We build laser welding cells for small and medium metal shops, and we'd like our own six-axis laser welding arm in them, welding head included. Figure on 300 a year. It sits mid-market: price matters, but not more than a good seam. We're a machine builder with a gear shop. There's no budget for large permanent tooling, and we only have a handful of fitters, so most of the work should happen on benches.

It has to carry 12 kg at 1.65 m from the turning axis to the wrist centre. The load can put 21.8 N m on axes 4 and 5 and 10 N m on axis 6. Speeds are 175°/s on the first three axes, 360 on the next two and 500 on the last. It must serve stations all round with no dead sector, and repeat a point within 0.05 mm. Keep it under 310 kg complete, with the base and its sockets inside 750 x 600 mm. It gets washed down, so IP67. The drives (400 V), laser and chiller stand in cabinets, and the drives plug in at the back of the base. If somebody gets pinned, we must be able to free one axis at a time by hand with the drives off.

The bed plate takes three M16 bolts: one 246 mm ahead of the turning axis, and two 110 mm behind it and 225.6 mm to either side, those two with 25 mm guide sleeves. The tool flange is ISO 9409-1-40-4-M6. The laser is 1070 nm on a QBH plug, with up to 0.11 rad half angle. Customers add a C-mount camera that looks down the beam. Leave 60 mm free between head and seam, allow ±2 mm of focus trim, and let the operator change the spattered window without opening the rest of the optics.

---

**What the load asks of each joint**

1. The worst static case is the arm stretched out level. With estimated masses of 44 kg for the lower arm, 31 for the elbow, 20 for the forearm and 4 for the wrist, the shoulder carries (44 × 0.35 + 31 × 0.7 + 20 × 1.2 + 4 × 1.5 + 12 × 1.68) × 9.81 ≈ 860 N m. The elbow carries about (20 × 0.5 + 4 × 0.8 + 12 × 0.99) × 9.81 ≈ 250 N m.

2. The links are 150 mm forward and 445 up to the shoulder, 700 to the elbow, then 115 up and 795 forward. Reach is 150 + 700 + √(795² + 115²) = 1,653 mm.

**One arm beside the shoulder, not two cheeks**

3. The lower arm stands on the right of shoulder and elbow. A forked arm would have to straddle an elbow housing 220 mm wide. A parallel link, with motor 3 and its reducer at the shoulder, would save (5.2 + 6.7) × 9.81 × 0.7 = 82 N m, a tenth of the load, but it locks where its bars fall in line. This elbow swings 255°. The price is sideways bending: 67 kg × 9.81 × 0.17 m ≈ 110 N m, which a closed box section takes: 110,000 / (26 × 7 × 63) ≈ 10 MPa beside the lower oval window, where iron yields at some 250.

**Turning all round with cables inside**

4. Motor 1 stands beside the axis and drives a hollow reducer through a 21:84 spur pair. A motor on the axis would block the 62 mm sleeve through which the cables rise. The shortest loose cable is 760 mm long, so 180° twists it by 237° a metre; it bears 260.

5. A fixed stop would cost a sector as wide as pin and lug. The stop pin therefore leans 13° either way on a pivot. At the lug, about 144 mm above that pivot, it gives 33 mm. Half the pin and half the lug make 28 mm, so the frame reaches 180° both ways.

**Drives**

6. Axes 1 to 3 have cycloidal reducers; axis 4 has spur gears, and axes 5 and 6 have spur and bevel gears.

| Axis | Ratio | Motor through gearing, N m | Rated, N m | Static need, N m | Motor rpm at full speed |
|---|---|---|---|---|---|
| 1 | 147 | 1,176 | 900 | – | 4,290 |
| 2 | 161 | 1,288 | 1,030 | 860 | 4,700 |
| 3 | 123 | 467 | 370 | 250 | 3,590 |
| 4 | 50.8 | 66 | 60 | 21.8 | 3,050 |
| 5 | 37.7 | 49 | 40 | 21.8 | 2,260 |
| 6 | 38.4 | 25 | 17 | 10 | 3,200 |

7. Eighteen M8 screws of class 12.9 hold the arm to reducer 2. The 3,000 N m peak is 38 kN on their 156 mm circle; friction holds 18 × 28 kN × 0.15 = 76 kN.

**A wrist with no wires**

8. The three wrist motors lie side by side in the elbow. Motors 5 and 6 at the wrist would add 3.1 kg × 9.81 × (1.5 − 0.7) m = 24 N m at the shoulder, and their cables would have to cross axis 4. Instead a 28 mm tube and a 12 mm shaft run one inside the other through the forearm. The price is play in more gear meshes.

9. Each wrist motor slides in its pilot until its pinion has no play. The meshes on fixed centres need backlash to bear run-out. The bevel gears are bought as lapped pairs and set with ground shims.

**Iron below, aluminium above**

10. Base, turning frame and lower arm are ductile iron. Aluminium at the same sections would bend about 2.4 times as much. From the elbow on, the castings are A356, because iron would weigh 2.6 times as much where the shoulder has to lift it.

11. All are sand cast. At 300 a year patterns pay and permanent moulds do not, and welding up hollow frames would load the few fitters. Casting asks for draft, mostly 1.5°, for stock on the milled faces, mostly 3 mm, and for windows for the cores. The reducers cover two of the lower arm's core windows; two oval ones stay open.

**Keeping the beam clear of the wrist**

12. The beam runs 118 mm beside axis 6. On the axis at the same height, the fibre socket, which reaches 85 mm above the flange face, would stand inside the wrist.

13. The lenses are 75 mm for collimation and 200 mm for focus. The 20 mm bores accept 10/75 = 0.13 rad. A dichroic plate at 45° passes the laser and sends the camera's view sideways. The focus lies 68 mm under the lowest fitting. An eccentric dial moves the lens ±2.5 mm. The window sits in a drawer held by two M3 screws, and a copper air knife blows across the beam below it.

**Cables, brakes and earths**

14. Two harnesses, 15 and 12.5 mm thick, leave the frame's side and climb the arm through four clamps to the elbow. Split glands close on each round jacket.

15. The connector box holds a resolver board with a battery for the turn counts, and a brake board. Each axis has a release button that works only while an enabling button is held. 

**Making**

- Large castings: sand cast, milled, painted.
- Hardened gears: 16MnCr5, hobbed and case-hardened. The other spur gears of axes 4 to 6: 42CrMo4 at 30 HRC, finish-hobbed.
- Shafts and tubes: turned, with ground seats.
- Hood, brackets and plates: laser-cut sheet, bent where needed.
- Cable clamps: PA6, from one small mould.
- Head blocks: 6061-T6, milled, nickel plated, anodised or left plain.
- Bought: motors, reducers, bevel pairs, bearings, seals, optics, sockets.

**Assembly and service**

1. Screw reducer 1 under the frame, then the base under that; fit sleeve and motor 1.
2. Fit reducer 2, motor 2 and the lower arm.
3. On a bench, build the forearm with nose, tubes and wheels, all meshed in the open.
4. Close the elbow housing on it; slide in the wrist motors, then fit reducer 3 and motor 3.
5. Build and shim the wrist on its own, and screw it on.
6. Hoist the upper arm onto the lower arm; lay the harnesses; close the covers.
7. Mount the head, built separately; fill with oil.

The rear cover opens onto the wrist motors, and oil plugs serve every gear room.

**Check against the brief**

- 12 kg and wrist moments: met on static torque at every axis; life to be tested.
- Reach: met, 1,653 mm for 1,650.
- Speeds: met axis by axis on motor speed; under full load to be tested. With all three wrist axes at full speed and adding up, motor 6 would need 5,490 rpm against 5,000, so the controller must slow it: missed in that case. Motor 6's gear pair must become 23:113, not 21:115: 5,490 × (113/23) / (115/21) = 4,925 rpm, with 22 N m left.
- No dead sector: met, ±180°.
- Repeat within 0.05 mm: to be tested when approached from one side. Missed when the wrist reverses unloaded: axis 4's 0.0875 mm of mesh play on a 78.75 mm radius becomes 0.45 mm at the focus, 407 mm away. Axis 1 misses too when it reverses: its spur pair's 0.12 mm of play on an 84 mm radius, behind 36.75:1, is 0.064 mm at full reach. So does axis 3 where no weight holds its teeth together: 0.09 mm on 45 mm, behind 41:1, is 0.059 mm at the focus, 1.21 m away. The controller must bring every axis to each point from one side. The tube gear must be split and sprung, and seams planned without reversals of the wrist; how far a seam strays where an axis reverses midway must be tested.
- Mass: met, estimated 275 kg of 310.
- Base: met, about 670 × 525 mm within 750 × 600.
- IP67: to be tested on the sealed rooms. The base's cable room is open to the floor through its drain hole, so there only the cables' jackets and the glands keep water out. Motors 1 to 3 and their plugs stand in the wash with no protection class specified: they must be ordered to IP67.
- 400 V, with sockets at the rear: met.
- Hand release: met for the brakes, while the cabinet's 24 V is alive; the push that each freed axis needs is to be tested. Axes 2 and 3 may sink under the arm's weight when freed, so it must be propped first. A 24 V battery in the cabinet must keep the release alive without mains. A jack must stand ready to prop the arm and lift it off someone, since stretched out it bears down with 860 / 1.5 = 570 N at the wrist.
- Bed plate, tool flange, QBH and C-mount: met, with bolts 246 mm ahead, and 110 behind and 225.6 aside, and four M6 on 40 mm, but the customer must add the camera's lens too.
- Fibre angle: met, 0.12 rad for 0.11, as the tilted plate shifts the beam by 0.6 mm in the bore below it.
- Free height: met, 68 mm, and 65 with the focus raised, for 60.
- Focus trim: met, ±2.5 mm for ±2.
- Window change: missed in part. Two screws free the drawer, but while the drawer is out, its slot is open to the focusing lens and must be covered against dust. A second, fixed window above the drawer must shut off the lens; its room and heating have to be worked out.
- 300 a year: the processes suit it. Forearm, wrist and head are built on benches, but the fitters' hours have to be worked out. Price: not costed; castings, bought parts and those hours must be priced before release.

Other weak spots: with the wrist bent, the offset head would meet the fork near a half turn of axis 6, and the controller must keep it out. The cables over axis 1 have only 9% of twist in hand; if they fail a twisting test over the arm's life, a more supple kind must replace them. The forearm's wall is down to 3.5 mm between its gear pocket and the notches for the wrist's screw heads; its strength at peak load has to be worked out.

The model below has none of the changes asked for above. It can't be released without them.

design.py (build123d, millimetres) builds the pieces and their assembly, and ends with product, the parts list, where each made piece names the folder of its shop programs. Its other words: bodies: what moves as one, the first standing still; joins: how the copies of a body hold; joints: a tree, each at 0 in the pose drawn; stops: copies that meet at the end of a range; loops: pins that close a linkage; couples: gears, screws, belts and cables; followers: pushed along until they touch; order: each copy with the way it comes from, and how far; show: about six seconds of the product at work; stands: false if it is held, hung or bolted down; mounted: what a wall, door or bench holds; pushed: stays until it is moved on; part_of: the larger machine; yearly: how many are made in a year; spec: the ratings, loads, sizes and flows of such a product; drives: what moves each axis; tools: tool points with their payload; harnesses: wires and cables with their ends, holds and runs, cut to length. Part 1 of 6:

FILE: design.py
"""Six-axis robot of 1.65 m reach and 12 kg payload, with a fibre laser welding head.

Each link is built round its own joint with the robot at zero: x forward, y to its left, z up.
Across an axis, points are (y, z) for X, (x, z) for Y and (x, y) for Z; a third number rounds that corner.
"""
import math
from collections import namedtuple
from functools import cache

from build123d import *


# kind: drill (through), flat (flat floor), tap (blind), tap through, thread (in a seat), ream, bore (seat with a lead-in), mill (plain recess), slot (from spot to spot); fine: a fine thread's pitch
Holes = namedtuple("Holes", "name kind axis mouth end d spots fine", defaults=[0])
Key = namedtuple("Key", "width height length in_shaft in_hub")
Gland = namedtuple("Gland", "thread length across height flats")
Buffer = namedtuple("Buffer", "d height stud stud_length")
Spur = namedtuple("Spur", "module teeth start end shift backlash", defaults=[0, 0.01])  # backlash: of the module, off each gear
Bevel = namedtuple("Bevel", "module teeth mate width")
Servo = namedtuple("Servo", "side corner length cover flange pilot circle screw shaft_d shaft_l tight")  # tight: the interference of its pinion
Strip = namedtuple("Strip", "axis thick path span holes")  # a bent sheet: its middle line, and holes as (leg, along it, across, d)


def polar(radius, angle, centre=(0, 0)):
    return (centre[0] + radius * math.cos(math.radians(angle)), centre[1] + radius * math.sin(math.radians(angle)))


def circle_of(d, count, start=0, step=None, centre=(0, 0)):
    return [polar(d / 2, start + k * (step or 360 / count), centre) for k in range(count)]


def rect(u0, u1, v0, v1):
    return [(u0, v0), (u1, v0), (u1, v1), (u0, v1)]


def square(side, centre=(0, 0)):
    return rect(centre[0] - side / 2, centre[0] + side / 2, centre[1] - side / 2, centre[1] + side / 2)


def centres(a, b):
    return a.module * (a.teeth + b.teeth) / 2


def tip_d(gear):
    return gear.module * (gear.teeth + 2 + 2 * gear.shift)


def pitch_of(hole):
    return hole.fine or PITCH[hole.d]


def ring_recess(name, axis, mouth, way, d, spots, cord):
    """The recess in which a flange squeezes an O-ring by a fifth; the ring fills three quarters of it."""
    return Holes(f"{name}, O-ring recess", "mill", axis, mouth, mouth + way * SQUEEZED * cord, d + 2.6 * cord, spots)


def sealed(hole, cord=None):
    """A seat with such a recess at its mouth."""
    recess = ring_recess(hole.name, hole.axis, hole.mouth, math.copysign(1, hole.end - hole.mouth), hole.d, hole.spots, cord or CORD)
    return [recess, hole._replace(mouth=recess.end)]


def zero_mark(axis, skin, floor, a, b):
    """One of the two notches that line up when an axis stands at zero."""
    return Holes("zero mark", "slot", axis, skin, floor, MARK_WIDTH, [a, b])


def dowel_seats(axis, mouth, end, d, spots):
    """A reamed hole for the first dowel, and for the second a slot that points at it, so that their distance may scatter."""
    first, second = (Vector(spot) for spot in spots)
    ends = [tuple(second + (second - first).normalized() * side * DOWEL_FLOAT)[:2] for side in (-1, 1)]
    return [Holes("dowel", "ream", axis, mouth, end, d, spots[:1]), Holes("dowel slot", "slot", axis, mouth, end, d, ends)]


def oil_port(axis, skin, face, end, spots):
    """Spot face, thread and way for a plug M10 x 1."""
    floor = face + math.copysign(10, end - face)
    return [Holes("oil plug face", "flat", axis, skin, face, 17, spots), Holes("oil plug", "tap", axis, face, floor, 10, spots, PLUG_PITCH), Holes("oil way", "drill", axis, floor, end, 5, spots)]


# ---- Axes
SHOULDER = (150, 445)
ARM_LENGTH, ELBOW_OFFSET, FOREARM_LENGTH, WRIST_LENGTH = 700, 115, 795, 85
POSE = (-5, 11, 3, 0, 76, 0)
RANGES = ((-180, 180), (-95, 155), (-180, 75), (-400, 400), (-120, 120), (-400, 400))
SPEEDS = (175, 175, 175, 360, 360, 500)
ORIGIN, ELBOW, ROLL, WRIST = (0, 0), (0, ARM_LENGTH), (0, ELBOW_OFFSET), (FOREARM_LENGTH, 0)

# ---- Shop practice
DRAFT, STOCK, LEAD = 1.5, 3, 0.5
MARK_WIDTH, DOWEL_FLOAT = 3.175, 1.5
SLIP, SNUG, TIGHT = 0.04, 0.01, 0.015  # play of a pilot, oversize of a journal (k5), undersize of a hub that is pressed on it
GASKET, GASKET_GAP = 2, 1.6  # a washer in each eye stops the squeeze
CORD, THICK_CORD, THIN_CORD, SQUEEZED = 2, 3, 1.5, 0.8  # O-rings
PITCH = {3: 0.5, 4: 0.7, 5: 0.8, 6: 1, 8: 1.25, 10: 1.5, 16: 2}
PLUG_PITCH, GLAND_PITCH = 1, 1.5
LARGE_GLAND, SMALL_GLAND = Gland(32, 8, 36, 31, 7.4), Gland(25, 7, 30, 24, 5.8)
CLEAR = {3: 3.4, 4: 4.5, 5: 5.5, 6: 6.6, 8: 9, 10: 11}
CAP_HEAD = {3: (5.5, 2.5), 4: (7, 3), 5: (8.5, 4), 6: (10, 5), 8: (13, 6), 10: (16, 8)}
KEY, LONG_KEY, WIDE_KEY, BEVEL_KEY, SMALL_KEY, LOW_KEY = Key(4, 4, 10, 2.5, 1.8), Key(4, 4, 22, 2.5, 1.8), Key(5, 5, 12, 3, 2.3), Key(5, 5, 20, 3, 2.3), Key(3, 3, 12, 1.8, 1.4), Key(8, 5, 16, 3.1, 2)  # DIN 6885
BEARING = {"6800": (10, 19, 5), "6901": (12, 24, 6), "NA4901": (12, 24, 13), "6001": (12, 28, 8), "7001": (12, 28, 8), "30202": (15, 35, 11.75), "6805": (25, 37, 7), "7905": (25, 42, 9),
           "6907": (35, 55, 10), "6810": (50, 65, 7), "6816": (80, 100, 10)}
TAPER_CUP, TAPER_CONE = 10, 11  # widths of the 30202's rings
SHAFT_D, SHAFT_END_D, BEVEL_BORE, SHIM = 12, 10, 15, 1
PEEL = 0.5  # a setting shim, chosen by measurement: it preloads a pair of bearings, or puts a bevel gear at its marked mounting distance

# ---- Motors; the flange lies on z = 0 and the shaft points to +z
LARGE = Servo(side=120, corner=17, length=266, cover=48, flange=14, pilot=110, circle=145, screw=8, shaft_d=24, shaft_l=45, tight=0.04)
MEDIUM = Servo(side=100, corner=16, length=160, cover=40, flange=10, pilot=80, circle=115, screw=6, shaft_d=16, shaft_l=35, tight=0.03)
SMALL = Servo(side=60, corner=9, length=136, cover=24, flange=7, pilot=50, circle=70, screw=5, shaft_d=14, shaft_l=16, tight=0.02)
LIGHT = SMALL._replace(length=114)
BRAKE_AMPS = (0.8, 0.8, 0.5, 0.3, 0.3, 0.3)
MOTOR_PILOT, PINION_SHANK = 4, 9
SOCKET_STEP, SMALL_SOCKET_STEP, SOCKET_HEIGHT = 14, 9, 12

# ---- Gears; start and end lie along the axis in their link
RATIO_1, RATIO_2, RATIO_3 = 36.75, 161, 41
# Gears on fixed centres are thinned by so many modules each: a mesh then bears 0.08 to 0.16 of run-out and centre error. Only those of the sliding motors are cut closer
FIXED_BACKLASH, HARD_BACKLASH = 0.03, 0.04
PINION_1, CENTRE_GEAR = Spur(2, 21, 206, 223, 0, FIXED_BACKLASH), Spur(2, 84, 207, 222, 0, FIXED_BACKLASH)
PINION_3, WHEEL_3 = Spur(1.5, 20, -90, -73, 0, FIXED_BACKLASH), Spur(1.5, 60, -89, -74, 0, FIXED_BACKLASH)
PINION_1_BEARING, PINION_3_BEARING = 252, -64  # floating bearings that keep the tooth forces off the motors' shafts
PINION_4, COUNTER_WHEEL = Spur(1, 17, 77, 89), Spur(1, 96, 78, 88)
COUNTER_PINION, TUBE_GEAR = Spur(1.25, 14, 121, 147, 0.3, HARD_BACKLASH), Spur(1.25, 126, 122, 146, -0.3, FIXED_BACKLASH)
PINION_6, WHEEL_6 = Spur(1, 21, 91, 103), Spur(1, 115, 92, 102)
PINION_5, WHEEL_5 = Spur(1, 17, 105, 117), Spur(1, 136, 106, 116)
SUN_5, SIDE_WHEEL_5 = (Spur(1, teeth, 630, 640, 0, FIXED_BACKLASH) for teeth in (42, 44))
SUN_6, SIDE_WHEEL_6 = (Spur(1, teeth, 643, 653, 0, FIXED_BACKLASH) for teeth in (37, 49))  # side wheel 5 passes this pinion as the wrist goes on
BEVEL_PINION, CROWN, CROSS_PINION, FLANGE_WHEEL = Bevel(1.5, 14, 63, 11), Bevel(1.5, 63, 14, 11), Bevel(2, 17, 20, 10), Bevel(2, 20, 17, 10)
BEVEL_PLAY = 0.01  # of a lapped pair at its mounting distances; with the spur gears, axis 5 has 3 and axis 6 has 4.2 minutes of arc
BEVEL_TIP, BEVEL_ROOT, BEVEL_RIM = 0.8, 1.1, 1.4  # stub teeth, in modules
MOTOR_1_ANGLE, MOTOR_3_ANGLE, COUNTER_ANGLE, MOTOR_4_ANGLE, MOTOR_5_ANGLE, MOTOR_6_ANGLE = 197, -80, -41, 80, 120, 66
MOTOR_1 = polar(centres(PINION_1, CENTRE_GEAR), MOTOR_1_ANGLE)
MOTOR_3 = polar(centres(PINION_3, WHEEL_3), MOTOR_3_ANGLE)
COUNTER = polar(centres(COUNTER_PINION, TUBE_GEAR), COUNTER_ANGLE, ROLL)
MOTOR_4 = polar(centres(PINION_4, COUNTER_WHEEL), MOTOR_4_ANGLE, COUNTER)
MOTOR_5 = polar(centres(PINION_5, WHEEL_5), MOTOR_5_ANGLE, ROLL)
MOTOR_6 = polar(centres(PINION_6, WHEEL_6), MOTOR_6_ANGLE, ROLL)
WRIST_MOTORS = [MOTOR_4, MOTOR_5, MOTOR_6]
SIDE_SHAFT = centres(SUN_5, SIDE_WHEEL_5)

# ---- The drive tube of axis 5 runs in the tube gear and the forearm, and carries the drive shaft of axis 6. Three lip seals keep the forearm dry
DRIVE_TUBE_D, DRIVE_TUBE_END_D, DRIVE_TUBE_BORE, TUBE_SPACER = 28, 25, 15, 2
TUBE_SEAL, SHAFT_SEAL, TUBE_SEALS = (DRIVE_TUBE_D, 37, 6), (SHAFT_D, 19, 5), (135, 600)
TUBE_BEARINGS, SHAFT_BEARING, SHAFT_ENDS = (95, TUBE_GEAR.start, 608), SUN_5.end - 5, (78, SUN_6.end + 1)
RETAINER_SCREWS = circle_of(50, 2, 22.5)

# ---- Base
SKIRT_D, SKIRT_BOTTOM, SKIRT_TOP, DECK_D, DECK, BASE_WALL = 436, 16, 104, 400, 138, 13
RIB_TOP, RIB_WIDTH, STOP_RADIUS = 150, 24, 176
RIB_ANGLES = [side * (17 + 22.5 * k) for side in (-1, 1) for k in range(7)]
FOOT_TOP = 45
FEET = [(0, 246, 277, 70, 57), (116, 251, 279, 54, 31), (-116, 251, 279, 54, 31)]  # angle, bolt, tip, half widths at skirt and tip
FLOOR_BOLTS = [polar(bolt, angle) for angle, bolt, *_ in FEET]
BASE_REAR, TRUNK_HALF, TRUNK_TOP = -290, 190, 206
CARRIER_SEAT, SEAT_UNDERSIDE = 128, 110
CARRIER_SCREWS, SLEEVE_SCREWS = circle_of(150, 12, 15), circle_of(88, 4, 45)
BOTTOM_SCREWS = circle_of(SKIRT_D - BASE_WALL, 4, 45)
PIN_D, PIN_STEM, PIN_PIVOT, PIVOT_SEAT, PIN_BOSS, PIN_TOP, PIN_SWING = 38, 30, 75, 198, 157, 242, 13
BOX_REAR, BOX_HALF, BOX_BOTTOM, BOX_TOP, BOX_WALL = -368, 187, 36, 178, 10
BOX_SCREWS, BOX_SCREW_SEAT = rect(-172, 172, 51, 163), BASE_REAR - 39
BOX_NOTCHES = [square(48, (side * BOX_HALF, BOX_TOP)) for side in (-1, 1)]
HOOD_SCREWS = [(-262, y) for y in (-165, 0, 165)]
PARTITION, GLAND_FACE, BASE_GLANDS, BASE_EARTH = (-221, -207), -219, [(-28, 72), (28, 72)], (-168, 125)  # the wall that shuts the boards' room
FACE_RING_D, SLEEVE_D, SLEEVE_BORE = 100, 70, 62
SUMP_DRAIN, DRAIN_PLUG, DRAIN_FACE = (0, 43), (0, 119), 174  # axis 1's oil leaves through a gallery under the deck
MARK_1_ANGLE = RIB_ANGLES[10]
STRAP_SCREW, STRAP_FACE = (-275, 23), -TRUNK_HALF - 3
BASE_JIG_HOLES = [Holes("drain gallery", "drill", "Y", DRAIN_FACE - 10, SUMP_DRAIN[1] + 1, 9, [DRAIN_PLUG]),
                  Holes("earth strap to the cell", "tap", "Y", STRAP_FACE, STRAP_FACE + 14, 6, [STRAP_SCREW])]
BASE_HOLES = [
    Holes("well for the reducer", "mill", "Z", DECK + 4, CARRIER_SEAT + 3, 236, [ORIGIN]),
    Holes("carrier seat", "bore", "Z", CARRIER_SEAT + 3, CARRIER_SEAT, 176, [ORIGIN]),
    ring_recess("carrier seat", "Z", CARRIER_SEAT, -1, FACE_RING_D, [ORIGIN], CORD),
    Holes("washer faces", "flat", "Z", FOOT_TOP + 2, FOOT_TOP - 1, 34, FLOOR_BOLTS),
    Holes("floor bolts M16", "drill", "Z", 0, FOOT_TOP, 18.5, FLOOR_BOLTS),
    Holes("guide sleeve seats", "bore", "Z", 0, 12, 25, FLOOR_BOLTS[1:]),  # 25 H8, for the two sleeves that stand in the bed plate
    zero_mark("Z", RIB_TOP, RIB_TOP - 2, *(polar(radius, MARK_1_ANGLE) for radius in (140, 160))),
    Holes("accessory holes", "tap", "Z", TRUNK_TOP, TRUNK_TOP - 11, 6, [(sum(PARTITION) / 2, side * 156) for side in (-1, 1)]),
    Holes("sump drain", "flat", "Z", CARRIER_SEAT, DRAIN_PLUG[1] - 5, 10, [SUMP_DRAIN]),
    *oil_port("Y", SKIRT_D / 2, DRAIN_FACE, 0, [DRAIN_PLUG])[:2],
    Holes("extra stops", "tap", "Z", RIB_TOP, RIB_TOP - 12, 10, [polar(STOP_RADIUS, a) for a in RIB_ANGLES]),
    Holes("hood screws", "tap", "Z", TRUNK_TOP, TRUNK_TOP - 11, 6, HOOD_SCREWS),
    Holes("face for screws and sleeve", "mill", "Z", SEAT_UNDERSIDE - STOCK, SEAT_UNDERSIDE, 172, [ORIGIN]),
    *sealed(Holes("sleeve seat", "bore", "Z", SEAT_UNDERSIDE, CARRIER_SEAT, SLEEVE_D, [ORIGIN])),
    Holes("carrier screws", "drill", "Z", SEAT_UNDERSIDE, CARRIER_SEAT, CLEAR[10], CARRIER_SCREWS),
    Holes("sleeve screws", "tap", "Z", SEAT_UNDERSIDE, SEAT_UNDERSIDE + 10, 5, SLEEVE_SCREWS),
    Holes("bottom plate screws", "tap", "Z", SKIRT_BOTTOM, SKIRT_BOTTOM + 8, 5, BOTTOM_SCREWS),
    Holes("box screws", "tap", "X", BASE_REAR, BASE_REAR + 14, 6, BOX_SCREWS),
    Holes("earth", "tap", "X", BASE_REAR, BASE_REAR + 6.5, 4, [BASE_EARTH]),
    Holes("gland faces", "mill", "X", PARTITION[0] - 1, GLAND_FACE, 44, BASE_GLANDS),
    Holes("glands", "tap through", "X", GLAND_FACE, PARTITION[1], LARGE_GLAND.thread, BASE_GLANDS, GLAND_PITCH),
    Holes("pivot head", "flat", "X", 210, PIVOT_SEAT, 19, [(0, PIN_PIVOT)]),
    Holes("pivot shank", "flat", "X", PIVOT_SEAT, 160, 10.5, [(0, PIN_PIVOT)]),
    Holes("pivot thread", "tap", "X", 160, 142, 10, [(0, PIN_PIVOT)]),
]

# ---- Connector box
BOX_FRONT, BOX_FLOOR, BOX_PADS = BASE_REAR - GASKET_GAP, BOX_REAR + 7, BOX_REAR + 11
POWER_SOCKET, SIGNAL_SOCKET, EARTH_STUDS, BATTERY = (-112, 82), (-30, 72), [(-136, 140), (-156, 130), (-152, 100)], (85, 60)
POWER_SHELL, POWER_PITCH, SIGNAL_SHELL, SIGNAL_PITCH = 41, 40, 20, 23
POWER_SCREWS, SIGNAL_SCREWS, SOCKET_BACK = square(POWER_PITCH, POWER_SOCKET), square(SIGNAL_PITCH, SIGNAL_SOCKET), 18
MEASURE_BOARD, MEASURE_SIZE, BRAKE_BOARD, BRAKE_SIZE = (85, 120), (136, 88), (-58, 137), (136, 54)
BOARD, BOARD_MARGIN, STANDOFF, BUTTON_STEP = 1.6, 5, 10, 22
MEASURE_FIXINGS, BRAKE_FIXINGS = (rect(BOARD_MARGIN - w / 2, w / 2 - BOARD_MARGIN, BOARD_MARGIN - h / 2, h / 2 - BOARD_MARGIN) for w, h in (MEASURE_SIZE, BRAKE_SIZE))
STANDOFFS = [(c[0] + u, c[1] + v) for c, fixings in ((MEASURE_BOARD, MEASURE_FIXINGS), (BRAKE_BOARD, BRAKE_FIXINGS)) for u, v in fixings]
# One button for each axis, and one that must be held with it. Each lies in a well of its own, its tip 4 under the box's face
BUTTONS, ENABLE_BUTTON, WELL_D, BOOT_HOLE = [(BUTTON_STEP * (k - 2.5), 0) for k in range(6)], (2 * BUTTON_STEP, -20), 19, 12.5
BUTTON_WELLS, WELL_FLOOR = [(BRAKE_BOARD[0] + u, BRAKE_BOARD[1] + v) for u, v in [*BUTTONS, ENABLE_BUTTON]], BOX_REAR + 7
BATTERY_SCREWS = [(BATTERY[0] + side * 56, BATTERY[1]) for side in (-1, 1)]
BOX_HOLES = [
    Holes("screw heads", "flat", "X", BOX_REAR, BOX_SCREW_SEAT, 11, BOX_SCREWS),
    Holes("screws", "drill", "X", BOX_FRONT, BOX_SCREW_SEAT, CLEAR[6], BOX_SCREWS),
    *sealed(Holes("power socket", "mill", "X", BOX_REAR, BOX_FLOOR + 1, POWER_SHELL, [POWER_SOCKET])),
    *sealed(Holes("signal socket", "drill", "X", BOX_REAR, BOX_FLOOR, SIGNAL_SHELL, [SIGNAL_SOCKET])),
    Holes("button wells", "flat", "X", BOX_REAR, WELL_FLOOR, WELL_D, BUTTON_WELLS),
    Holes("brake buttons", "drill", "X", WELL_FLOOR, BOX_PADS, BOOT_HOLE, BUTTON_WELLS),
    Holes("faces for the boots", "flat", "X", BOX_PADS + 2, BOX_PADS, 16, BUTTON_WELLS),
    Holes("power socket screws", "tap", "X", BOX_REAR, BOX_REAR + 6.5, 4, POWER_SCREWS),
    Holes("signal socket screws", "tap", "X", BOX_REAR, BOX_REAR + 6.5, 3, SIGNAL_SCREWS),
    Holes("boss faces", "flat", "X", BOX_PADS + 2, BOX_PADS, 12.5, STANDOFFS + BATTERY_SCREWS + EARTH_STUDS),
    Holes("earth", "tap", "X", BOX_PADS, BOX_PADS - 6.2, 4, EARTH_STUDS),
    Holes("standoffs and battery", "tap", "X", BOX_PADS, BOX_PADS - 6.8, 3, STANDOFFS + BATTERY_SCREWS),
]
THICK_SHEET, PLATE, BEND_R, CORNER_R = 3.04, 6.35, 3, 4  # 11 gauge and a quarter inch
HOOD_FRONT, HOOD_KNEE, HOOD_SLOPE, HOOD_LENGTH, HOOD_HALF = -250, -335, 22, 60, 186

# ---- Turning frame, with reducers 1 and 2
NECK_D, NECK_BOTTOM, NECK_TOP, GEAR_ROOF, CABLE_FLOOR = 280, 184, 307, 226, 240
NECK_EAVES, NECK_CREST = NECK_TOP - 6, NECK_TOP + 2  # its roof is a flat cone, with a level seat for the tie bar
CASE_1_D, CASE_1_FLANGE, CASE_1_SCREWS = 226, 172, circle_of(256, 24)
INPUT_1_SCREWS = circle_of(88, 6)
DRUM_D, DRUM_FACE, DRUM_BACK = 268, -71, 28
# The throat flows from the neck into the drum. Rows of z and the chin's x, then half widths at haunch, axis 2, cheek and chin, on the right and on the left
THROAT_ROWS = [(220, 254, (62, 48, 40, 30), (62, 50, 44, 34)), (260, 257, (86, 62, 51, 38), (86, 66, 58, 48)), (298, 260, (90, 67, 56, 42), (86, 68, 62, 53)),
               (336, 262, (66, 61, 57, 44), (52, 48, 46, 39)), (374, 264, (55, 55, 55, 44), (24, 24, 24, 19)), (420, 266, (50, 52, 52, 44), (15, 16, 16, 12))]
THROAT_REAR, THROAT_HAUNCH, THROAT_WALL, JAW = 38, 95, 12, ((20, 186), (280, 297))  # the jaw is the line of the throat's underside
NECK_BLEND, DRUM_BLEND, LUG_BLEND = 22, 25, 5
MOTOR_1_SEAT, MOTOR_2_SEAT, MOTOR_2_MOUTH = 345, 10, 200
CASE_2_D, CASE_2_PILOT, CASE_2_FACE, CASE_2_SCREWS = 226, 190, -121, circle_of(207, 24, 7.5)
DRUM_SCREWS = [(SHOULDER[0] + u, SHOULDER[1] + v) for u, v in CASE_2_SCREWS]
OUTLET_X, OUTLET_FACE, OUTLET_SILL, OUTLET = 8, -135, 214, rect(-30, 26, 243, 280)
OUTLET_SCREWS = [(OUTLET_X + side * 18, 223) for side in (-1, 1)]
NECK_PLUG, NECK_PLUG_FACE = (17, 205), -130
PEDESTAL_PLUGS, PEDESTAL_FACE = [(-140, 277), (-140, 320)], 31  # axis 1 is filled at the upper one until the oil stands at the lower, over gears and bearing
DRUM_PLUGS = circle_of(146, 2, 90, centre=SHOULDER)
TIE_BAR_WIDTH, FRAME_TIE, FRAME_BAR_SCREWS = 32, (30, 336), [(0, 56), (0, 72)]
ANVIL_FACE, ANVIL_SIDE, ANVIL_SPOT = 165, -109, (-91.5, 295)  # the lug under the drum, on which the lower arm's forward buffer lands
OUTLET_ROOF, ROOF_Y = 308, -112  # the brow over the cable outlet is the anvil of the backward stop
ROOF_SPOT = (ROOF_Y, OUTLET_ROOF + ROOF_Y * math.tan(math.radians(DRAFT)))
FRAME_HOLES = [
    *sealed(Holes("reducer 1 seat", "bore", "Z", NECK_BOTTOM, GEAR_ROOF, CASE_1_D, [ORIGIN]), THICK_CORD),
    Holes("sleeve seal seat", "bore", "Z", GEAR_ROOF, GEAR_ROOF + 10.5, 90, [ORIGIN]),
    Holes("sleeve passage", "mill", "Z", GEAR_ROOF + 10.5, CABLE_FLOOR + 1, 76, [ORIGIN]),
    Holes("reducer 1 screws", "tap", "Z", NECK_BOTTOM, NECK_BOTTOM + 15, 8, CASE_1_SCREWS),
    *sealed(Holes("motor 1 pilot", "bore", "Z", MOTOR_1_SEAT, MOTOR_1_SEAT - 5, LARGE.pilot, [MOTOR_1])),
    Holes("way for the pinion's bearing", "mill", "Z", 266, PINION_1_BEARING + 10, 62, [MOTOR_1]),
    Holes("pinion bearing seat", "ream", "Z", PINION_1_BEARING + 10, PINION_1_BEARING - 1, BEARING["6907"][1], [MOTOR_1]),
    Holes("pinion room", "flat", "Z", PINION_1_BEARING - 1, PINION_1.start - 1, 49, [MOTOR_1]),
    Holes("motor 1 screws", "tap", "Z", MOTOR_1_SEAT, MOTOR_1_SEAT - 18, LARGE.screw, circle_of(LARGE.circle, 4, 45, centre=MOTOR_1)),
    Holes("tie bar screws", "tap through", "Z", NECK_TOP, NECK_TOP - 13, 5, FRAME_BAR_SCREWS),
    *sealed(Holes("reducer 2 seat", "bore", "Y", DRUM_FACE, -48, CASE_2_PILOT, [SHOULDER])),
    Holes("reducer 2 screws", "tap", "Y", DRUM_FACE, DRUM_FACE + 16, 8, DRUM_SCREWS),
    Holes("outlet bracket screws", "tap", "Y", OUTLET_FACE, OUTLET_FACE + 11, 6, OUTLET_SCREWS),
    *oil_port("Y", -142, NECK_PLUG_FACE, -109, [NECK_PLUG]),
    *oil_port("Y", PEDESTAL_FACE + 14, PEDESTAL_FACE, -11, PEDESTAL_PLUGS),
    zero_mark("Y", NECK_D / 2 + 1, NECK_D / 2 - 2.5, *((polar(NECK_D / 2, MARK_1_ANGLE)[0], NECK_BOTTOM + up) for up in (0, 12))),
    zero_mark("Y", ANVIL_SIDE, ANVIL_SIDE + 2.5, (SHOULDER[0], 312), (SHOULDER[0], 298)),
    Holes("motor 2 face", "mill", "Y", MOTOR_2_SEAT + STOCK, MOTOR_2_SEAT, 170, [SHOULDER]),
    *sealed(Holes("motor 2 pilot", "bore", "Y", MOTOR_2_SEAT, MOTOR_2_SEAT - 5, LARGE.pilot, [SHOULDER])),
    *oil_port("Y", MOTOR_2_SEAT, MOTOR_2_SEAT, -35, DRUM_PLUGS)[1:],
    Holes("motor 2 screws", "tap", "Y", MOTOR_2_SEAT, MOTOR_2_SEAT - 18, LARGE.screw, circle_of(LARGE.circle, 4, 45, centre=SHOULDER)),
]

# ---- Lower arm
ARM_PARTING, ARM_WALL = -170, 7
# z, half width, half width and y of the outer face, y of the chamfer, y of the side's crease, half width and y of the inner face
ARM_ROWS = [(0, 101, 58, -203, -178, -160, 99, -127), (130, 100, 60, -205, -179, -160, 98, -126), (310, 98, 58, -209, -184, -164, 95, -119),
            (550, 82, 46, -213, -200, -142, 78, -131), (585, 81, 44, -213, -201, -154, 78, -143), (610, 78, 43, -214, -202, -163, 77, -155), (ARM_LENGTH, 78, 40, -214, -203, -163, 77, -155)]
ARM_FACE_2, ARM_FACE_3, ARM_PILOT = -130, -158, 3
OUTPUT_2_D, OUTPUT_3_D = 180, 128
OUTPUT_2_SCREWS = circle_of(156, 15, 165, 15) + circle_of(156, 3, 75, 15)
OUTPUT_3_SCREWS = [spot for first in (-14, 66, 146) for spot in circle_of(108, 4, first, 16)]
ARM_SEAT_2, ARM_SEAT_3 = -153, -186
ARM_HUB_POCKET = rect(-45, 45, -52, 64)  # ends below the three upper screws, which seat on the full flange
ELBOW_RECESS_CORNER = 12  # the round ends of the elbow's screw recess keep a full wall to the oval and the cored hub
ARM_OVALS = [((0, 68), 46, 22), ((0, 668), 29, 17)]  # centre, half axes
CORE_WINDOWS = [((0, -8), 64, ARM_FACE_2), ((0, ARM_LENGTH - 32), 40, ARM_FACE_3)]  # through these the cope holds the core down; the reducers cover them
ARM_BOSSES, ARM_BOSS_TOP = [(side * x, z) for x, z in ((64, 214), (60, 415)) for side in (-1, 1)], -224
RIM_BOSS, RIM_BOSS_TOP = (-74, ARM_LENGTH - 4), -210
RIM_PLACE, RIM_HOLE = Rot(0, 45, 0), Holes("calibration gauge", "tap", "X", ARM_ROWS[0][1], ARM_ROWS[0][1] - 8, 5, [(-142, 0)])
ARM_CLAMPS, CLAMP_TILTS, CLAMP_PAD = [(2, 148), (-12, 566)], (0, 27), -217  # each clamp is tilted forward by its angle
PLATE_SCREWS = [(side * 24, 22) for side in (-1, 1)]
PAD_SIZE, PAD_SEAT, PAD_THICK, PAD_SPACER, PAD_WALL, PAD_SPOT = 58, 95, 6, 5, 11, (-153, 277)  # the pad guards the arm from the base
PAD_NOTCH = rect(PAD_SEAT, PAD_SEAT + 24, PAD_SPOT[1] - 40, PAD_SPOT[1] + 40)
PAD_HOLES = [Holes("pad screw", "tap through", "X", PAD_SEAT, PAD_SEAT - PAD_WALL, 6, [PAD_SPOT])]
# Polyurethane buffers. The shoulder's two land flat on the frame one degree past each end of axis 2's range, and are half squeezed before the castings can meet
SHOULDER_BUFFER, BUFFER_LUG = Buffer(35, 20, 10, 12), (ARM_FACE_2, -74, 18)  # the lug's root, top and half width
SHOULDER_STOP = Rot(0, -RANGES[1][1] - 1, 0) * Pos(ANVIL_FACE + SHOULDER_BUFFER.height - SHOULDER[0], 0, ANVIL_SPOT[1] - SHOULDER[1])
BUFFER_LEAN = Pos(0, ANVIL_SPOT[0], 0) * Rot(0, 0, -DRAFT) * Rot(0, -90, 0)  # the lug's draft runs with the frame's
BACK_STOP = Rot(0, 1 - RANGES[1][0], 0) * Pos(OUTLET_X - SHOULDER[0], 0, ROOF_SPOT[1] + SHOULDER_BUFFER.height - SHOULDER[1]) * Rot(0, -90, 0)
BACK_LEAN, BACK_LUG = Pos(0, ROOF_SPOT[0] - ANVIL_SPOT[0], 0) * BUFFER_LEAN, [(ARM_PARTING, 56), (ARM_FACE_2, 56), (-94.5, 24)]  # rows of y and length; the lug passes motor 1
SHOULDER_BUFFER_FACES = [SHOULDER_STOP * BUFFER_LEAN, BACK_STOP * BACK_LEAN]
SHOULDER_STUD = Holes("buffer", "tap", "Z", 0, -SHOULDER_BUFFER.stud_length - 2, SHOULDER_BUFFER.stud, [ORIGIN])
ARM_EARTH, ARM_EARTH_FACE = (-12, 232), -206
ARM_TIE, ARM_TIE_FACE, ARM_TIE_LEAN, TIE_MOUNT, TIE_MOUNT_FLOOR = (8, 395), -209.5, -14, (22, 16, 8), 3  # a saddle under the cables ties them to the arm
# The elbow's lugs meet the buffers on this block three degrees past each end of axis 3's range
STOP_Z, STOP_SEAT, STOP_TOP, STOP_REAR, STOP_FRONT, STOP_LEAN = 586, -143, -106, -30, (41.5, 594), 12
ELBOW_BUFFER_WIDTH, BUFFER_FOOT, BUFFER_SCREWS = 26, 8, [(31, side * 6) for side in (-1, 1)]
ELBOW_BUFFER_PLAN, BUFFER_FOOT_PLAN = [(-17, 0, 0), (-17, 25), (-12, 30), (12, 30), (24, 23), (24, 0, 0)], rect(16, 38, -11, 11)
STOP_TIP, STOP_LEDGE = polar(17, STOP_LEAN + 90, STOP_FRONT), STOP_TOP - 24  # the ledge carries the buffers' feet, clear of the arm
STOP_PLAN, LEDGE_PLAN = ([(STOP_REAR, heel), polar(toe, STOP_LEAN - 90, STOP_FRONT), STOP_TIP, (32, STOP_TIP[1]), (22, STOP_Z + 19, 12), (STOP_REAR, STOP_Z + 19)] for heel, toe in ((570, 25), (550, 38)))
STOP_SCREWS, STOP_SCREW_SEAT = [(x, STOP_Z) for x in (-6, 17)], STOP_TOP - 11
STOP_HOLES = [Holes("screw heads", "flat", "Y", STOP_TOP, STOP_SCREW_SEAT, 18, STOP_SCREWS), Holes("screws", "drill", "Y", STOP_SCREW_SEAT, STOP_SEAT, CLEAR[10], STOP_SCREWS)]
STOP_FACES = [Pos(x, STOP_TOP - ELBOW_BUFFER_WIDTH / 2, z) * Rot(0, 0, turn) * Rot(0, 90 - lean, 0) for (x, z), turn, lean in ((STOP_FRONT, 0, STOP_LEAN), ((STOP_REAR, STOP_Z + 2), 180, 0))]
BUFFER_HOLES = Holes("buffer screws", "tap", "Z", 0, -10, 4, BUFFER_SCREWS)
ARM_PLATE_SCREWS = [polar(way * v, 90 - tilt, polar(u, -tilt, spot)) for spot, tilt, way in zip(ARM_CLAMPS, CLAMP_TILTS, (1, -1)) for u, v in PLATE_SCREWS]
ARM_HOLES = [
    Holes("reducer 2 pilot", "bore", "Y", ARM_FACE_2, ARM_FACE_2 - ARM_PILOT, OUTPUT_2_D, [ORIGIN]),
    Holes("reducer 2 screws", "drill", "Y", ARM_FACE_2 - ARM_PILOT, ARM_SEAT_2, CLEAR[8], OUTPUT_2_SCREWS),
    zero_mark("Y", ARM_FACE_2, ARM_FACE_2 - 8, (0, -104), (0, -98)),
    Holes("reducer 3 pilot", "bore", "Y", ARM_FACE_3, ARM_FACE_3 - ARM_PILOT, OUTPUT_3_D, [ELBOW]),
    Holes("reducer 3 screws", "drill", "Y", ARM_FACE_3 - ARM_PILOT, ARM_SEAT_3, CLEAR[8], [(u, ARM_LENGTH + v) for u, v in OUTPUT_3_SCREWS]),
    Holes("stop screws", "tap through", "Y", STOP_SEAT, STOP_SEAT - 18, 10, STOP_SCREWS),
    zero_mark("Y", ARM_FACE_3, ARM_FACE_3 - 8, (-82, ARM_LENGTH), (-76, ARM_LENGTH)),
    Holes("earth face", "flat", "Y", ARM_EARTH_FACE - 3, ARM_EARTH_FACE, 14.5, [ARM_EARTH]),
    Holes("earth", "tap through", "Y", ARM_EARTH_FACE, ARM_EARTH_FACE + ARM_WALL, 4, [ARM_EARTH]),
    Holes("tie mount face", "flat", "Y", ARM_TIE_FACE - 3, ARM_TIE_FACE, 28, [ARM_TIE]),
    Holes("tie mount screw", "tap through", "Y", ARM_TIE_FACE, ARM_TIE_FACE + ARM_WALL, 4, [ARM_TIE]),
    Holes("shoulder screw seats", "flat", "Y", ARM_SEAT_2 - 12, ARM_SEAT_2, 14.5, OUTPUT_2_SCREWS),
    Holes("elbow screw seats", "flat", "Y", ARM_SEAT_3 - 12, ARM_SEAT_3, 14.5, [(u, ARM_LENGTH + v) for u, v in OUTPUT_3_SCREWS]),
    Holes("drain", "drill", "Y", -204, -194, 12, [(0, -40)]),
    Holes("accessory hole", "tap through", "Y", -207, -198, 5, [(-48, 172)]),
    Holes("lifting hole", "flat", "Y", -215, -200, 19, [(0, ARM_LENGTH + 14)]),
    Holes("equipment holes", "tap", "Y", ARM_BOSS_TOP, ARM_BOSS_TOP + 13, 8, ARM_BOSSES),
    Holes("clamp plate screws", "tap", "Y", CLAMP_PAD, CLAMP_PAD + 11.5, 6, ARM_PLATE_SCREWS),
]

# ---- Cable clamps
CLAMP_SIZE, CLAMP_WALL, CABLE_STEP, CLAMP_SCREW_STEP = (58, 24, 14), 2.5, 7.7, 22
CABLE_D = {1: 15, -1: 12.5}  # the power harness and the signal harness
MOTOR_CABLE_D, RESOLVER_CABLE_D = 6.2, 5
OUTLET_KNEE, OUTLET_LEAN, OUTLET_TAB, OUTLET_CLAMP, OUTLET_SKEW = 236, 46, 74, (OUTLET_X + 3, 56), 30
BRACKET_X, BRACKET_PLAN, BRACKET_EYE = 216, [(-53, -46), (46, -44), (46, 8), (-53, 45)], (33, -35)
BRACKET_CLAMP, BRACKET_TILT = (-30, -7), 14  # the cables run down along the plate's sloping top edge

# ---- Elbow housing, with reducer 3
HOUSE_REAR, HOUSE_FRONT, HOUSE_RIGHT, HOUSE_LEFT, HOUSE_TOP, HOUSE_WALL = -103, 150, -95, 125, 251, 7
# The roof is crowned both ways. Rows of x, its crest, and y and z of its left edge, which stands higher and further out ahead of the notch
HOUSE_ROOF, CROWN_R = [(HOUSE_REAR - 6, HOUSE_TOP - 2, 87, 241), (20, HOUSE_TOP, 98, 247), (HOUSE_FRONT + 6, HOUSE_TOP - 6, 96, 239)], 700
HOUSE_ROWS = [(x, [(0, -1, 0), (104, 1), (HOUSE_LEFT, 22), (HOUSE_LEFT, 204), tuple(edge), (0, crest + 2, CROWN_R), (-75, crest - 6), (HOUSE_RIGHT, 218), (HOUSE_RIGHT, 66), (-42, 0)]) for x, crest, *edge in HOUSE_ROOF]
REAR_SECTION, FRONT_SECTION = HOUSE_ROWS[0][1], HOUSE_ROWS[-1][1]
NOTCH_REAR, ROOF_NOTCH = -88, [(16, 251, 36), (82, 226, -46), (130, 205, -46)]  # rows of y, its floor and its front wall, which slants and leaves the left edge standing as a ridge
BULKHEAD = (58, 74)
MOTOR_FLOAT = 0.5  # each wrist motor is slid toward its wheel until the play is out, and then tightened
HUB_D, HUB_FACE, CASE_3_FACE, CASE_3_PILOT, CASE_3_SCREWS = 172, -122, -140, 136, circle_of(156, 16, 11.25)
INPUT_3_SCREWS = circle_of(24, 4, 45)
HOUSE_BOSSES = [(-66, 205), (114, 205), (-66, 128)]
STOP_LUGS, LUG_TOP = [[(64, 90, 3), (122, 98), (122, 114), (66.5, 120, 3)], rect(92, 134, 48, 80)], STOP_TOP - ELBOW_BUFFER_WIDTH - 5  # the upper lug widens to a flat heel that covers its buffer
LUG_RELIEF = [(82, LUG_TOP - 1), (126, LUG_TOP + 11), (126, LUG_TOP - 1)]  # its toe slopes away, and clears the lower arm with the buffer squeezed
NOSE_SCREWS = [(-81, 178), (0, 232), (111, 194), (112, 113), (4, 13), (-68, 54)]
NOSE_DOWELS = [(112, 165), (-28, 13)]
COVER_SCREWS = [(-68, 54), (-82, 136), (-6, 235), (112, 168), (108, 24), (22, 13)]
TOP_STUDS, STUD_FACE = [(117, -33), (122, -8), (130, -45)], HOUSE_TOP - 8
MOTOR_3_BACK, BLANKING_SCREWS = -26, [(63, -86), (36, -109)]
DUCT_Y, DUCT_FRONT, DUCT_HOLES, INSERT_HOLES = 166, 54, [(145, 39), (145, 79)], circle_of(9, 3, 210)
HUB_PLUG, HUB_PLUG_FACE = (-85, 0), 83
BRACKET_SCREWS, RIB_SCREW = [(19, 9)], (-44, 33)
HOUSE_HOLES = [
    *sealed(Holes("reducer 3 seat", "bore", "Y", HUB_FACE, -94, CASE_3_PILOT, [ORIGIN])),
    *(hole for side in (-1, 1) for hole in oil_port("X", side * 89, side * HUB_PLUG_FACE, side * 62, [HUB_PLUG])),
    Holes("reducer 3 screws", "tap", "Y", HUB_FACE, HUB_FACE + 14, 6, CASE_3_SCREWS),
    Holes("equipment holes", "tap", "Y", HOUSE_RIGHT - 8, HOUSE_RIGHT + 4, 8, HOUSE_BOSSES),
    *sealed(Holes("motor 3 pilot", "bore", "Y", 0, -5, MEDIUM.pilot, [MOTOR_3])),
    Holes("way for the pinion's bearing", "flat", "Y", -5, PINION_3_BEARING + 8, 39, [MOTOR_3]),
    Holes("pinion room", "flat", "Y", PINION_3_BEARING + 8, PINION_3.start - 2, 36, [MOTOR_3]),
    Holes("pinion bearing seat", "ream", "Y", PINION_3_BEARING + 8, PINION_3_BEARING - 1, BEARING["6805"][1], [MOTOR_3]),
    Holes("motor 3 screws", "tap", "Y", 0, -12, MEDIUM.screw, circle_of(MEDIUM.circle, 4, 45, centre=MOTOR_3)),
    Holes("wrist motor pilots", "ream", "X", BULKHEAD[1], BULKHEAD[0], SMALL.pilot + MOTOR_FLOAT, WRIST_MOTORS),
    ring_recess("wrist motor pilots", "X", BULKHEAD[0], 1, SMALL.pilot, WRIST_MOTORS, CORD),
    Holes("wrist motor screws", "tap", "X", BULKHEAD[0], BULKHEAD[0] + 10.5, SMALL.screw, [p for c in WRIST_MOTORS for p in circle_of(SMALL.circle, 4, 45, centre=c)]),
    Holes("room for the counter wheel", "mill", "X", HOUSE_FRONT, BULKHEAD[1], tip_d(COUNTER_WHEEL) + 5, [COUNTER]),
    Holes("bearing guide", "flat", "X", BULKHEAD[1], BULKHEAD[1] - LEAD, 24.5, [COUNTER]),
    Holes("bearing seat", "ream", "X", BULKHEAD[1], BULKHEAD[1] - 6.3, 24, [COUNTER]),
    Holes("bearing relief", "flat", "X", BULKHEAD[1] - 6.3, BULKHEAD[1] - 8, 19, [COUNTER]),
    Holes("nose screws", "tap", "X", HOUSE_FRONT, HOUSE_FRONT - 14, 6, NOSE_SCREWS),
    Holes("nose dowels", "ream", "X", HOUSE_FRONT, HOUSE_FRONT - 9, 6, NOSE_DOWELS),
    Holes("gland faces", "flat", "X", DUCT_FRONT + 3, DUCT_FRONT, 36, DUCT_HOLES),
    Holes("glands", "tap through", "X", DUCT_FRONT, DUCT_FRONT - 8, SMALL_GLAND.thread, DUCT_HOLES, GLAND_PITCH),
    Holes("cover screws", "tap", "X", HOUSE_REAR, HOUSE_REAR + 14, 6, COVER_SCREWS),
    Holes("lock nut faces", "flat", "Z", HOUSE_TOP - 2, STUD_FACE, 12, TOP_STUDS),
    Holes("dress pack screws", "tap", "Z", STUD_FACE, STUD_FACE - 9, 5, TOP_STUDS),
    Holes("blanking screws", "tap", "Y", MOTOR_3_BACK, MOTOR_3_BACK + 9, 5, BLANKING_SCREWS),
    zero_mark("X", -HUB_D / 2 - 1, 2 - HUB_D / 2, (HUB_FACE, 0), (HUB_FACE + 10, 0)),
]
COVER_FRONT, COVER_REAR = HOUSE_REAR - GASKET_GAP, -145
COVER_HOLES = [Holes("screws", "drill", "X", COVER_FRONT, HOUSE_REAR - 9, CLEAR[6], COVER_SCREWS), Holes("screw heads", "flat", "X", COVER_REAR, HOUSE_REAR - 9, 11, COVER_SCREWS)]

# ---- Nose, axis 4 tube and forearm
NOSE_PLATE, NOSE_FRONT, NOSE_ROOT_D, NOSE_TIP_D, NOSE_NOTCH = 172, 300, 184, 148, 162
TUBE_D, TUBE_BORE, TUBE_REAR, TUBE_SHOULDER, TUBE_FLANGE_D, TUBE_FLANGE = 80, 56, 142, 272, 130, (294, 304)
TUBE_GEAR_SCREWS, TUBE_FLANGE_SCREWS = circle_of(68, 8), circle_of(114, 10, 18)
NOSE_PLUG, NOSE_PLUG_FACE = (-68, 208), NOSE_NOTCH - 1
NOSE_DRAIN, NOSE_DRAIN_FACE, WRIST_DRAIN, WRIST_DRAIN_FACE = (96, 22), NOSE_PLATE - 4, (641, 0), -47
RIB_HOLE = Holes("dress pack screw", "tap", "X", BRACKET_X, BRACKET_X - 15, 6, [RIB_SCREW])
NOSE_HOLES = [
    Holes("rear bearing seat", "bore", "X", HOUSE_FRONT, HOUSE_FRONT + 10, 100, [ROLL]),
    Holes("countershaft bearing seat", "bore", "X", HOUSE_FRONT, HOUSE_FRONT + 6, 24, [COUNTER]),
    Holes("bearing relief", "flat", "X", HOUSE_FRONT + 6, HOUSE_FRONT + 8, 19, [COUNTER]),
    Holes("screws", "drill", "X", HOUSE_FRONT, HOUSE_FRONT + 8, CLEAR[6], NOSE_SCREWS),
    *dowel_seats("X", HOUSE_FRONT, HOUSE_FRONT + 14, 6, NOSE_DOWELS),
    Holes("flange recess", "mill", "X", NOSE_FRONT, TUBE_SHOULDER + 14, TUBE_FLANGE_D + 3, [ROLL]),
    Holes("seal seat", "bore", "X", TUBE_SHOULDER + 14, TUBE_SHOULDER + 1, 110, [ROLL]),
    Holes("front bearing seat", "bore", "X", TUBE_SHOULDER + 1, TUBE_SHOULDER - 10, 100, [ROLL]),
    Holes("screw heads", "flat", "X", NOSE_PLATE + 30, HOUSE_FRONT + 8, 11, NOSE_SCREWS),
    *oil_port("X", NOSE_NOTCH + 1, NOSE_PLUG_FACE, HOUSE_FRONT, [NOSE_PLUG])[:2],
    *oil_port("X", NOSE_PLATE + 1, NOSE_DRAIN_FACE, HOUSE_FRONT, [NOSE_DRAIN]),
    Holes("cable bracket screws", "tap", "X", BRACKET_X, BRACKET_X - 15, 6, BRACKET_SCREWS),
    Holes("accessory holes", "tap", "X", NOSE_PLATE, NOSE_PLATE - 9, 6, [(side * 30, 224) for side in (-1, 1)]),
    zero_mark("X", NOSE_FRONT, NOSE_FRONT - 8, *((0, ELBOW_OFFSET - NOSE_TIP_D / 2 + up) for up in (-5, 1))),
]
BELL_REAR, BELL_D, WRIST_SEAM, GEAR_FLOOR, FOREARM_WALL = 301, 145, 655, 627, 594
# x, half width on the parting and at the corner, half height, chamfer
WRIST_FLANGE = (77, 71, 51, 13)  # it leaves 6 of wall round the gear pocket
FOREARM_ROWS = [(335, 45, 44, 43, 16), (585, 43, 42, 40, 14), (599, 48, 45, 42, 14), (609, 60, 53, 45, 14), (618, 74, 65, 49, 13), (GEAR_FLOOR - 3, *WRIST_FLANGE), (WRIST_SEAM + STOCK, *WRIST_FLANGE)]
WRIST_SCREWS, WRIST_DOWELS = rect(-55, 55, -36, 36), [(-18, 39), (18, -39)]
HEAD_NOTCHES, NOTCH_FLOOR = [rect(590, WRIST_SEAM - 22, side * 46, side * 78) for side in (-1, 1)], 30.5
GEAR_POCKET_R, GEAR_POCKET_CORNER, SIDE_SHAFTS = 27, 25.5, [(-SIDE_SHAFT, 0), (SIDE_SHAFT, 0)]

FOREARM_HOLES = [
    Holes("tube pilot", "bore", "X", BELL_REAR, TUBE_FLANGE[1], TUBE_FLANGE_D, [ORIGIN]),
    ring_recess("tube pilot", "X", TUBE_FLANGE[1], 1, FACE_RING_D, [ORIGIN], CORD),
    Holes("tube screws", "tap", "X", TUBE_FLANGE[1], TUBE_FLANGE[1] + 17, 6, TUBE_FLANGE_SCREWS),
    Holes("room for the pinion's hub", "flat", "X", GEAR_FLOOR, TUBE_BEARINGS[2] + 8, 40, [ORIGIN]),
    Holes("drive tube passage", "flat", "X", TUBE_BEARINGS[2] + 8, FOREARM_WALL - 3, 31, [ORIGIN]),
    Holes("seat for seal and floating bearing", "bore", "X", TUBE_BEARINGS[2] + 8, TUBE_SEALS[1], TUBE_SEAL[1], [ORIGIN]),
    Holes("wrist screws", "drill", "X", WRIST_SEAM, WRIST_SEAM - 22, CLEAR[6], WRIST_SCREWS),
    Holes("wrist dowels", "ream", "X", WRIST_SEAM, WRIST_SEAM - 9, 6, WRIST_DOWELS),
    zero_mark("X", BELL_REAR, BELL_REAR + 8, *((0, up - BELL_D / 2) for up in (-5, 1))),
    Holes("room for the end screws", "flat", "X", GEAR_FLOOR, GEAR_FLOOR - 2, 11, SIDE_SHAFTS),
    *oil_port("Z", -52, WRIST_DRAIN_FACE, -GEAR_POCKET_R, [WRIST_DRAIN]),
]

# ---- Wrist
WRIST_D, FORK_GAP, FORK_FACE, FORK_CROTCH, CAP_FACE, CAP_D = 111, 26.5, 62, 672, 84, 56
FORK_ROWS = [(WRIST_SEAM - STOCK, *WRIST_FLANGE), (676, 75, 70, 51, 8), (745, 68, 66, 51, 5), (FOREARM_LENGTH - 6, 67, 64, 54, 5)]
CROWN_FLOOR, CROWN_BACK, COVER_SPIGOT_D = 44, 61, 102
TILT_BORE, TILT_SEAT, _ = BEARING["6810"]
PULLER_NOTCH = 57.4
# Spring-loaded oil seals with a dust lip, on ground tracks of 30 HRC: shaft, bore, width
WRIST_SEAL, FLANGE_SEAL, WRIST_SEAL_BACK = (TILT_BORE, 62, 7), (30, 40, 7), FORK_GAP + 1.5
SIDE_FRONT_BEARING, SIDE_REAR_BEARING, SIDE_END, SIDE_KEY, HUB_SPACER = 731, 659, 630.5, 643.5, 3
NEEDLE_TIGHT = 0.03  # R6: the aluminium still grips the needle bearings' outer rings when it is warm
# A tube on the 6001's outer ring presses each pinion shaft home: through the outer spacer it drives the needle bearing along a close guide, and against a shoulder that the pinion's trimmed crown passes
NEEDLE_D, NEEDLE_SHOULDER, SPACER_COLLAR = BEARING["NA4901"][1], SIDE_FRONT_BEARING + BEARING["NA4901"][2], SIDE_REAR_BEARING + 11
PINION_CROWN_D, PINION_WAY_D, NEEDLE_GUIDE = 22.2, 22.5, SPACER_COLLAR + 0.5
FORK_HOLES = [
    Holes("rear bearing seats", "bore", "X", WRIST_SEAM, NEEDLE_GUIDE, BEARING["6001"][1], SIDE_SHAFTS),
    Holes("mouths of the guides", "bore", "X", NEEDLE_GUIDE, NEEDLE_GUIDE + 5, NEEDLE_D + SLIP, SIDE_SHAFTS),
    Holes("needle bearing guides", "ream", "X", NEEDLE_GUIDE + 5, SIDE_FRONT_BEARING - 1, NEEDLE_D + SLIP, SIDE_SHAFTS),
    Holes("needle bearing seats", "ream", "X", SIDE_FRONT_BEARING - 1, NEEDLE_SHOULDER, NEEDLE_D - NEEDLE_TIGHT, SIDE_SHAFTS),
    Holes("ways for the pinions", "flat", "X", NEEDLE_SHOULDER, FOREARM_LENGTH - 35, PINION_WAY_D, SIDE_SHAFTS),
    *(hole for side in (-1, 1) for hole in sealed(Holes("cover seat", "bore", "Y", side * FORK_FACE, side * (FORK_FACE - 8), COVER_SPIGOT_D, [WRIST]), THIN_CORD)),
    *[Holes(name, kind, "Y", side * mouth, side * end, d, [WRIST]) for side in (-1, 1) for name, kind, mouth, end, d in (
        ("bevel wheel room", "mill", FORK_FACE - 8, CROWN_FLOOR, 99), ("bearing seat", "bore", CROWN_FLOOR, CROWN_FLOOR - 7, TILT_SEAT), ("seal seat", "bore", CROWN_FLOOR - 7, FORK_GAP - 4, WRIST_SEAL[1]))],
    *(Holes("notch for the cover's puller", "slot", "Y", side * FORK_FACE, side * (FORK_FACE - 2.5), 6.35, [(FOREARM_LENGTH + u, up * PULLER_NOTCH) for u in (-12, 12)]) for side in (-1, 1) for up in (-1, 1)),
    zero_mark("Z", WRIST_D / 2 + 1, WRIST_D / 2 - 1.5, (FOREARM_LENGTH, -FORK_GAP), (FOREARM_LENGTH, -FORK_GAP - 7)),
    Holes("screws", "tap", "X", WRIST_SEAM, WRIST_SEAM + 15, 6, WRIST_SCREWS),
    *dowel_seats("X", WRIST_SEAM, WRIST_SEAM + 8, 6, WRIST_DOWELS),
]
GAUGE_PLACE, GAUGE_HOLE = Pos(FOREARM_LENGTH, 0, 0) * Rot(0, 37, 0), Holes("calibration gauge", "tap", "X", WRIST_D / 2 + 1.5, WRIST_D / 2 - 6.5, 4, [(35, 0)])
CIRCLIP_D, CIRCLIP, CIRCLIP_GROOVE, CIRCLIP_LUG = 29.4, 1.2, 1.3, 4.8  # DIN 472, 28
CIRCLIP_BACK = SIDE_REAR_BEARING - CIRCLIP  # the pinions' thrust keeps the clips against this wall of their grooves
TILT_D, TILT_HALF, TILT_NOSE_D, TILT_NOSE, TILT_SEAM = 110, 26, 60, 59, (4, 5.5)
SEAM_END, SEAM_DEPTH, SEAM_CUTTER = 55, 1.5, 40
CROWN_SCREWS, CROWN_DOWEL, RING_SCREWS = [polar(19, side * angle) for side in (-1, 1) for angle in (80, 115)], polar(19, 150), circle_of(51, 6, 30)
TRUNNION_SCREWS, TRUNNION_END = circle_of(43, 4, 50, 32) + circle_of(43, 4, -50, -32), TILT_HALF - 2
FLANGE_BEARINGS, CROSS_BEARINGS, FLANGE_SHOULDER = (-32, 48), (23, 49), 40  # the flange shaft's bearings straddle its bevel wheel
TILT_PLUG, TILT_PLUG_FACE, TILT_RIB = (-12, -14), 51, 57.5
TILT_HOLES = [
    Holes("room for the bevel wheel", "flat", "X", TILT_NOSE, 8, 41, [ORIGIN]),
    Holes("way for the rear bearing", "flat", "X", 8, FLANGE_BEARINGS[0] + 8, 29, [ORIGIN]),
    Holes("front bearing bore", "bore", "X", TILT_NOSE, 8, BEARING["7905"][1], [ORIGIN]),
    Holes("rear bearing seat", "ream", "X", FLANGE_BEARINGS[0] + 8, FLANGE_BEARINGS[0], BEARING["7001"][1], [ORIGIN]),
    Holes("bearing relief", "flat", "X", FLANGE_BEARINGS[0], FLANGE_BEARINGS[0] - 2, 23, [ORIGIN]),
    Holes("seal ring screws", "tap", "X", TILT_NOSE, TILT_NOSE - 9, 3, RING_SCREWS),
    *(Holes("trunnion pilot", "bore", "Y", side * TILT_HALF, side * TRUNNION_END, TILT_BORE, [ORIGIN]) for side in (-1, 1)),
    Holes("cross shaft room", "flat", "Y", TRUNNION_END, 9, 37, [ORIGIN]),
    Holes("trunnion screws", "tap", "Y", TRUNNION_END, TRUNNION_END - 6.8, 3, TRUNNION_SCREWS),
    Holes("bevel wheel screws", "tap", "Y", -TRUNNION_END, 12.5 - TRUNNION_END, 6, CROWN_SCREWS),
    Holes("bevel wheel dowel", "ream", "Y", -TRUNNION_END, 8 - TRUNNION_END, 6, [CROWN_DOWEL]),
    *oil_port("Z", TILT_RIB + 1, TILT_PLUG_FACE, 1, [TILT_PLUG])[:2],
    Holes("oil way", "flat", "Z", TILT_PLUG_FACE - 10, 1, 5, [TILT_PLUG]),
    zero_mark("Z", TILT_RIB + 1, TILT_RIB - 2, (0, -TILT_HALF), (0, 7 - TILT_HALF)),
]
# Tool flange to ISO 9409-1-40-4-M6
FLANGE_D, FLANGE_PILOT, FLANGE_RECESS, FLANGE_BORE, FLANGE_BACK, FLANGE_KEY = 63, 50, 25, 16, 71, 64
TOOL_SCREWS, TOOL_DOWEL = circle_of(40, 4, 45), polar(20, 90)
FLANGE_HOLES = [Holes("tool screws", "tap through", "Z", WRIST_LENGTH, FLANGE_BACK, 6, TOOL_SCREWS), Holes("tool dowel", "ream", "Z", WRIST_LENGTH, WRIST_LENGTH - 7, 6, [TOOL_DOWEL]),
                zero_mark("Y", FLANGE_D / 2 + 1, FLANGE_D / 2 - 1, (0, FLANGE_BACK), (0, FLANGE_BACK + 4))]

# ---- Welding head; z = 0 is the tool flange's face, and the beam runs down
BEAM, CAMERA = (118, 0), (118, 63)
ADAPTER_TOP, ADAPTER_BOTTOM, LEG_BOTTOM, UPRIGHT, HEAD_BACK, HEAD_FRONT = 4, -6, -19, (61, 79), 94, 141
COLLIMATOR_TOP, SPLITTER_TOP, FOCUS_TOP, WINDOW_TOP, FOOT_PLATE, FOOT_NECK, KNIFE_TOP, KNIFE_BOTTOM = -21, -63, -113, -165, -200, -207, -241, -250
SPLITTER_HALF, SPLITTER_Z, LOWER_FRONT, CAMERA_TOP = 25, -88, 139, -19
LOWER_PLAN = rect(97, LOWER_FRONT, -22, 22)
LENS_D, LENS, WINDOW, CUSHION_D, CUSHION = 25.4, 4, 2, 22, SQUEEZED * THIN_CORD  # lenses and window lie on O-rings
RETAINER_D, RETAINER_PITCH, RETAINER, GLASS_SEAT = 27, 1, 4, 25.5  # M27 x 1
RETAINER_CORE = RETAINER_D - RETAINER_PITCH
C_MOUNT, C_MOUNT_PITCH, C_MOUNT_SPIGOT, C_MOUNT_RELIEF = 25.4, 0.794, 6, 2  # 1-32 UN
OPTIC_THREAD, OPTIC_PITCH, OPTIC_SPIGOT, OPTIC_NECK, OPTIC_RELIEF = 24, 1.5, 9, 21.5, 3.15
BARREL_BOTTOM, BARREL_TOP, CAMERA_TUBE_BOTTOM, CAMERA_TUBE_TOP = 6, 50, 3, 53
# The locked QBH plug has its fibre's end on the receptacle's seat
# The 20 mm bores accept 0.13 rad from the fibre, and the focus lies 68 under the lowest fitting
COLLIMATOR_F, FOCUS_F, FOCUS_LENS, BEAM_BORE = 75, 200, -122, 20
COLLIMATOR_LENS, FOCUS = BARREL_TOP - COLLIMATOR_F, FOCUS_LENS - FOCUS_F
# The dial's pin runs in a groove of the lens cell, and sets the focus up or down by its throw
CELL_D, CELL_ENDS, CELL_GROOVE_D, DIAL_D, DIAL_COLLAR, DIAL_PIN, DIAL_THROW = 29, (-153, -116), 24, 14, (18, 1.5), 4, 2.5
LEG_DOWELS, UPRIGHT_DOWELS, BLOCK_DOWELS = [(32, 0), (54, 0)], [(17, -59), (-13, -27)], [(104, -13), (132, 13)]
LEG_SCREWS, LEG_SCREW_SEAT, UPRIGHT_SCREWS = rect(37, 52, -18, 18), LEG_BOTTOM + 6.5, rect(-9, 9, -55, -37)
UPPER_TIES, LOWER_TIES, SOCKET_SCREWS = rect(110, 126, -16, 16), rect(101, 135, -18, 18), circle_of(38, 4)
MIRROR_CENTRE = (BEAM[0], SPLITTER_Z)
MIRROR_SCREWS, COOLER_SCREWS, WATER_PORTS = square(36, MIRROR_CENTRE), [(x, -98) for x in (114.5, 121.5)], [(x, -36) for x in (109, 127)]
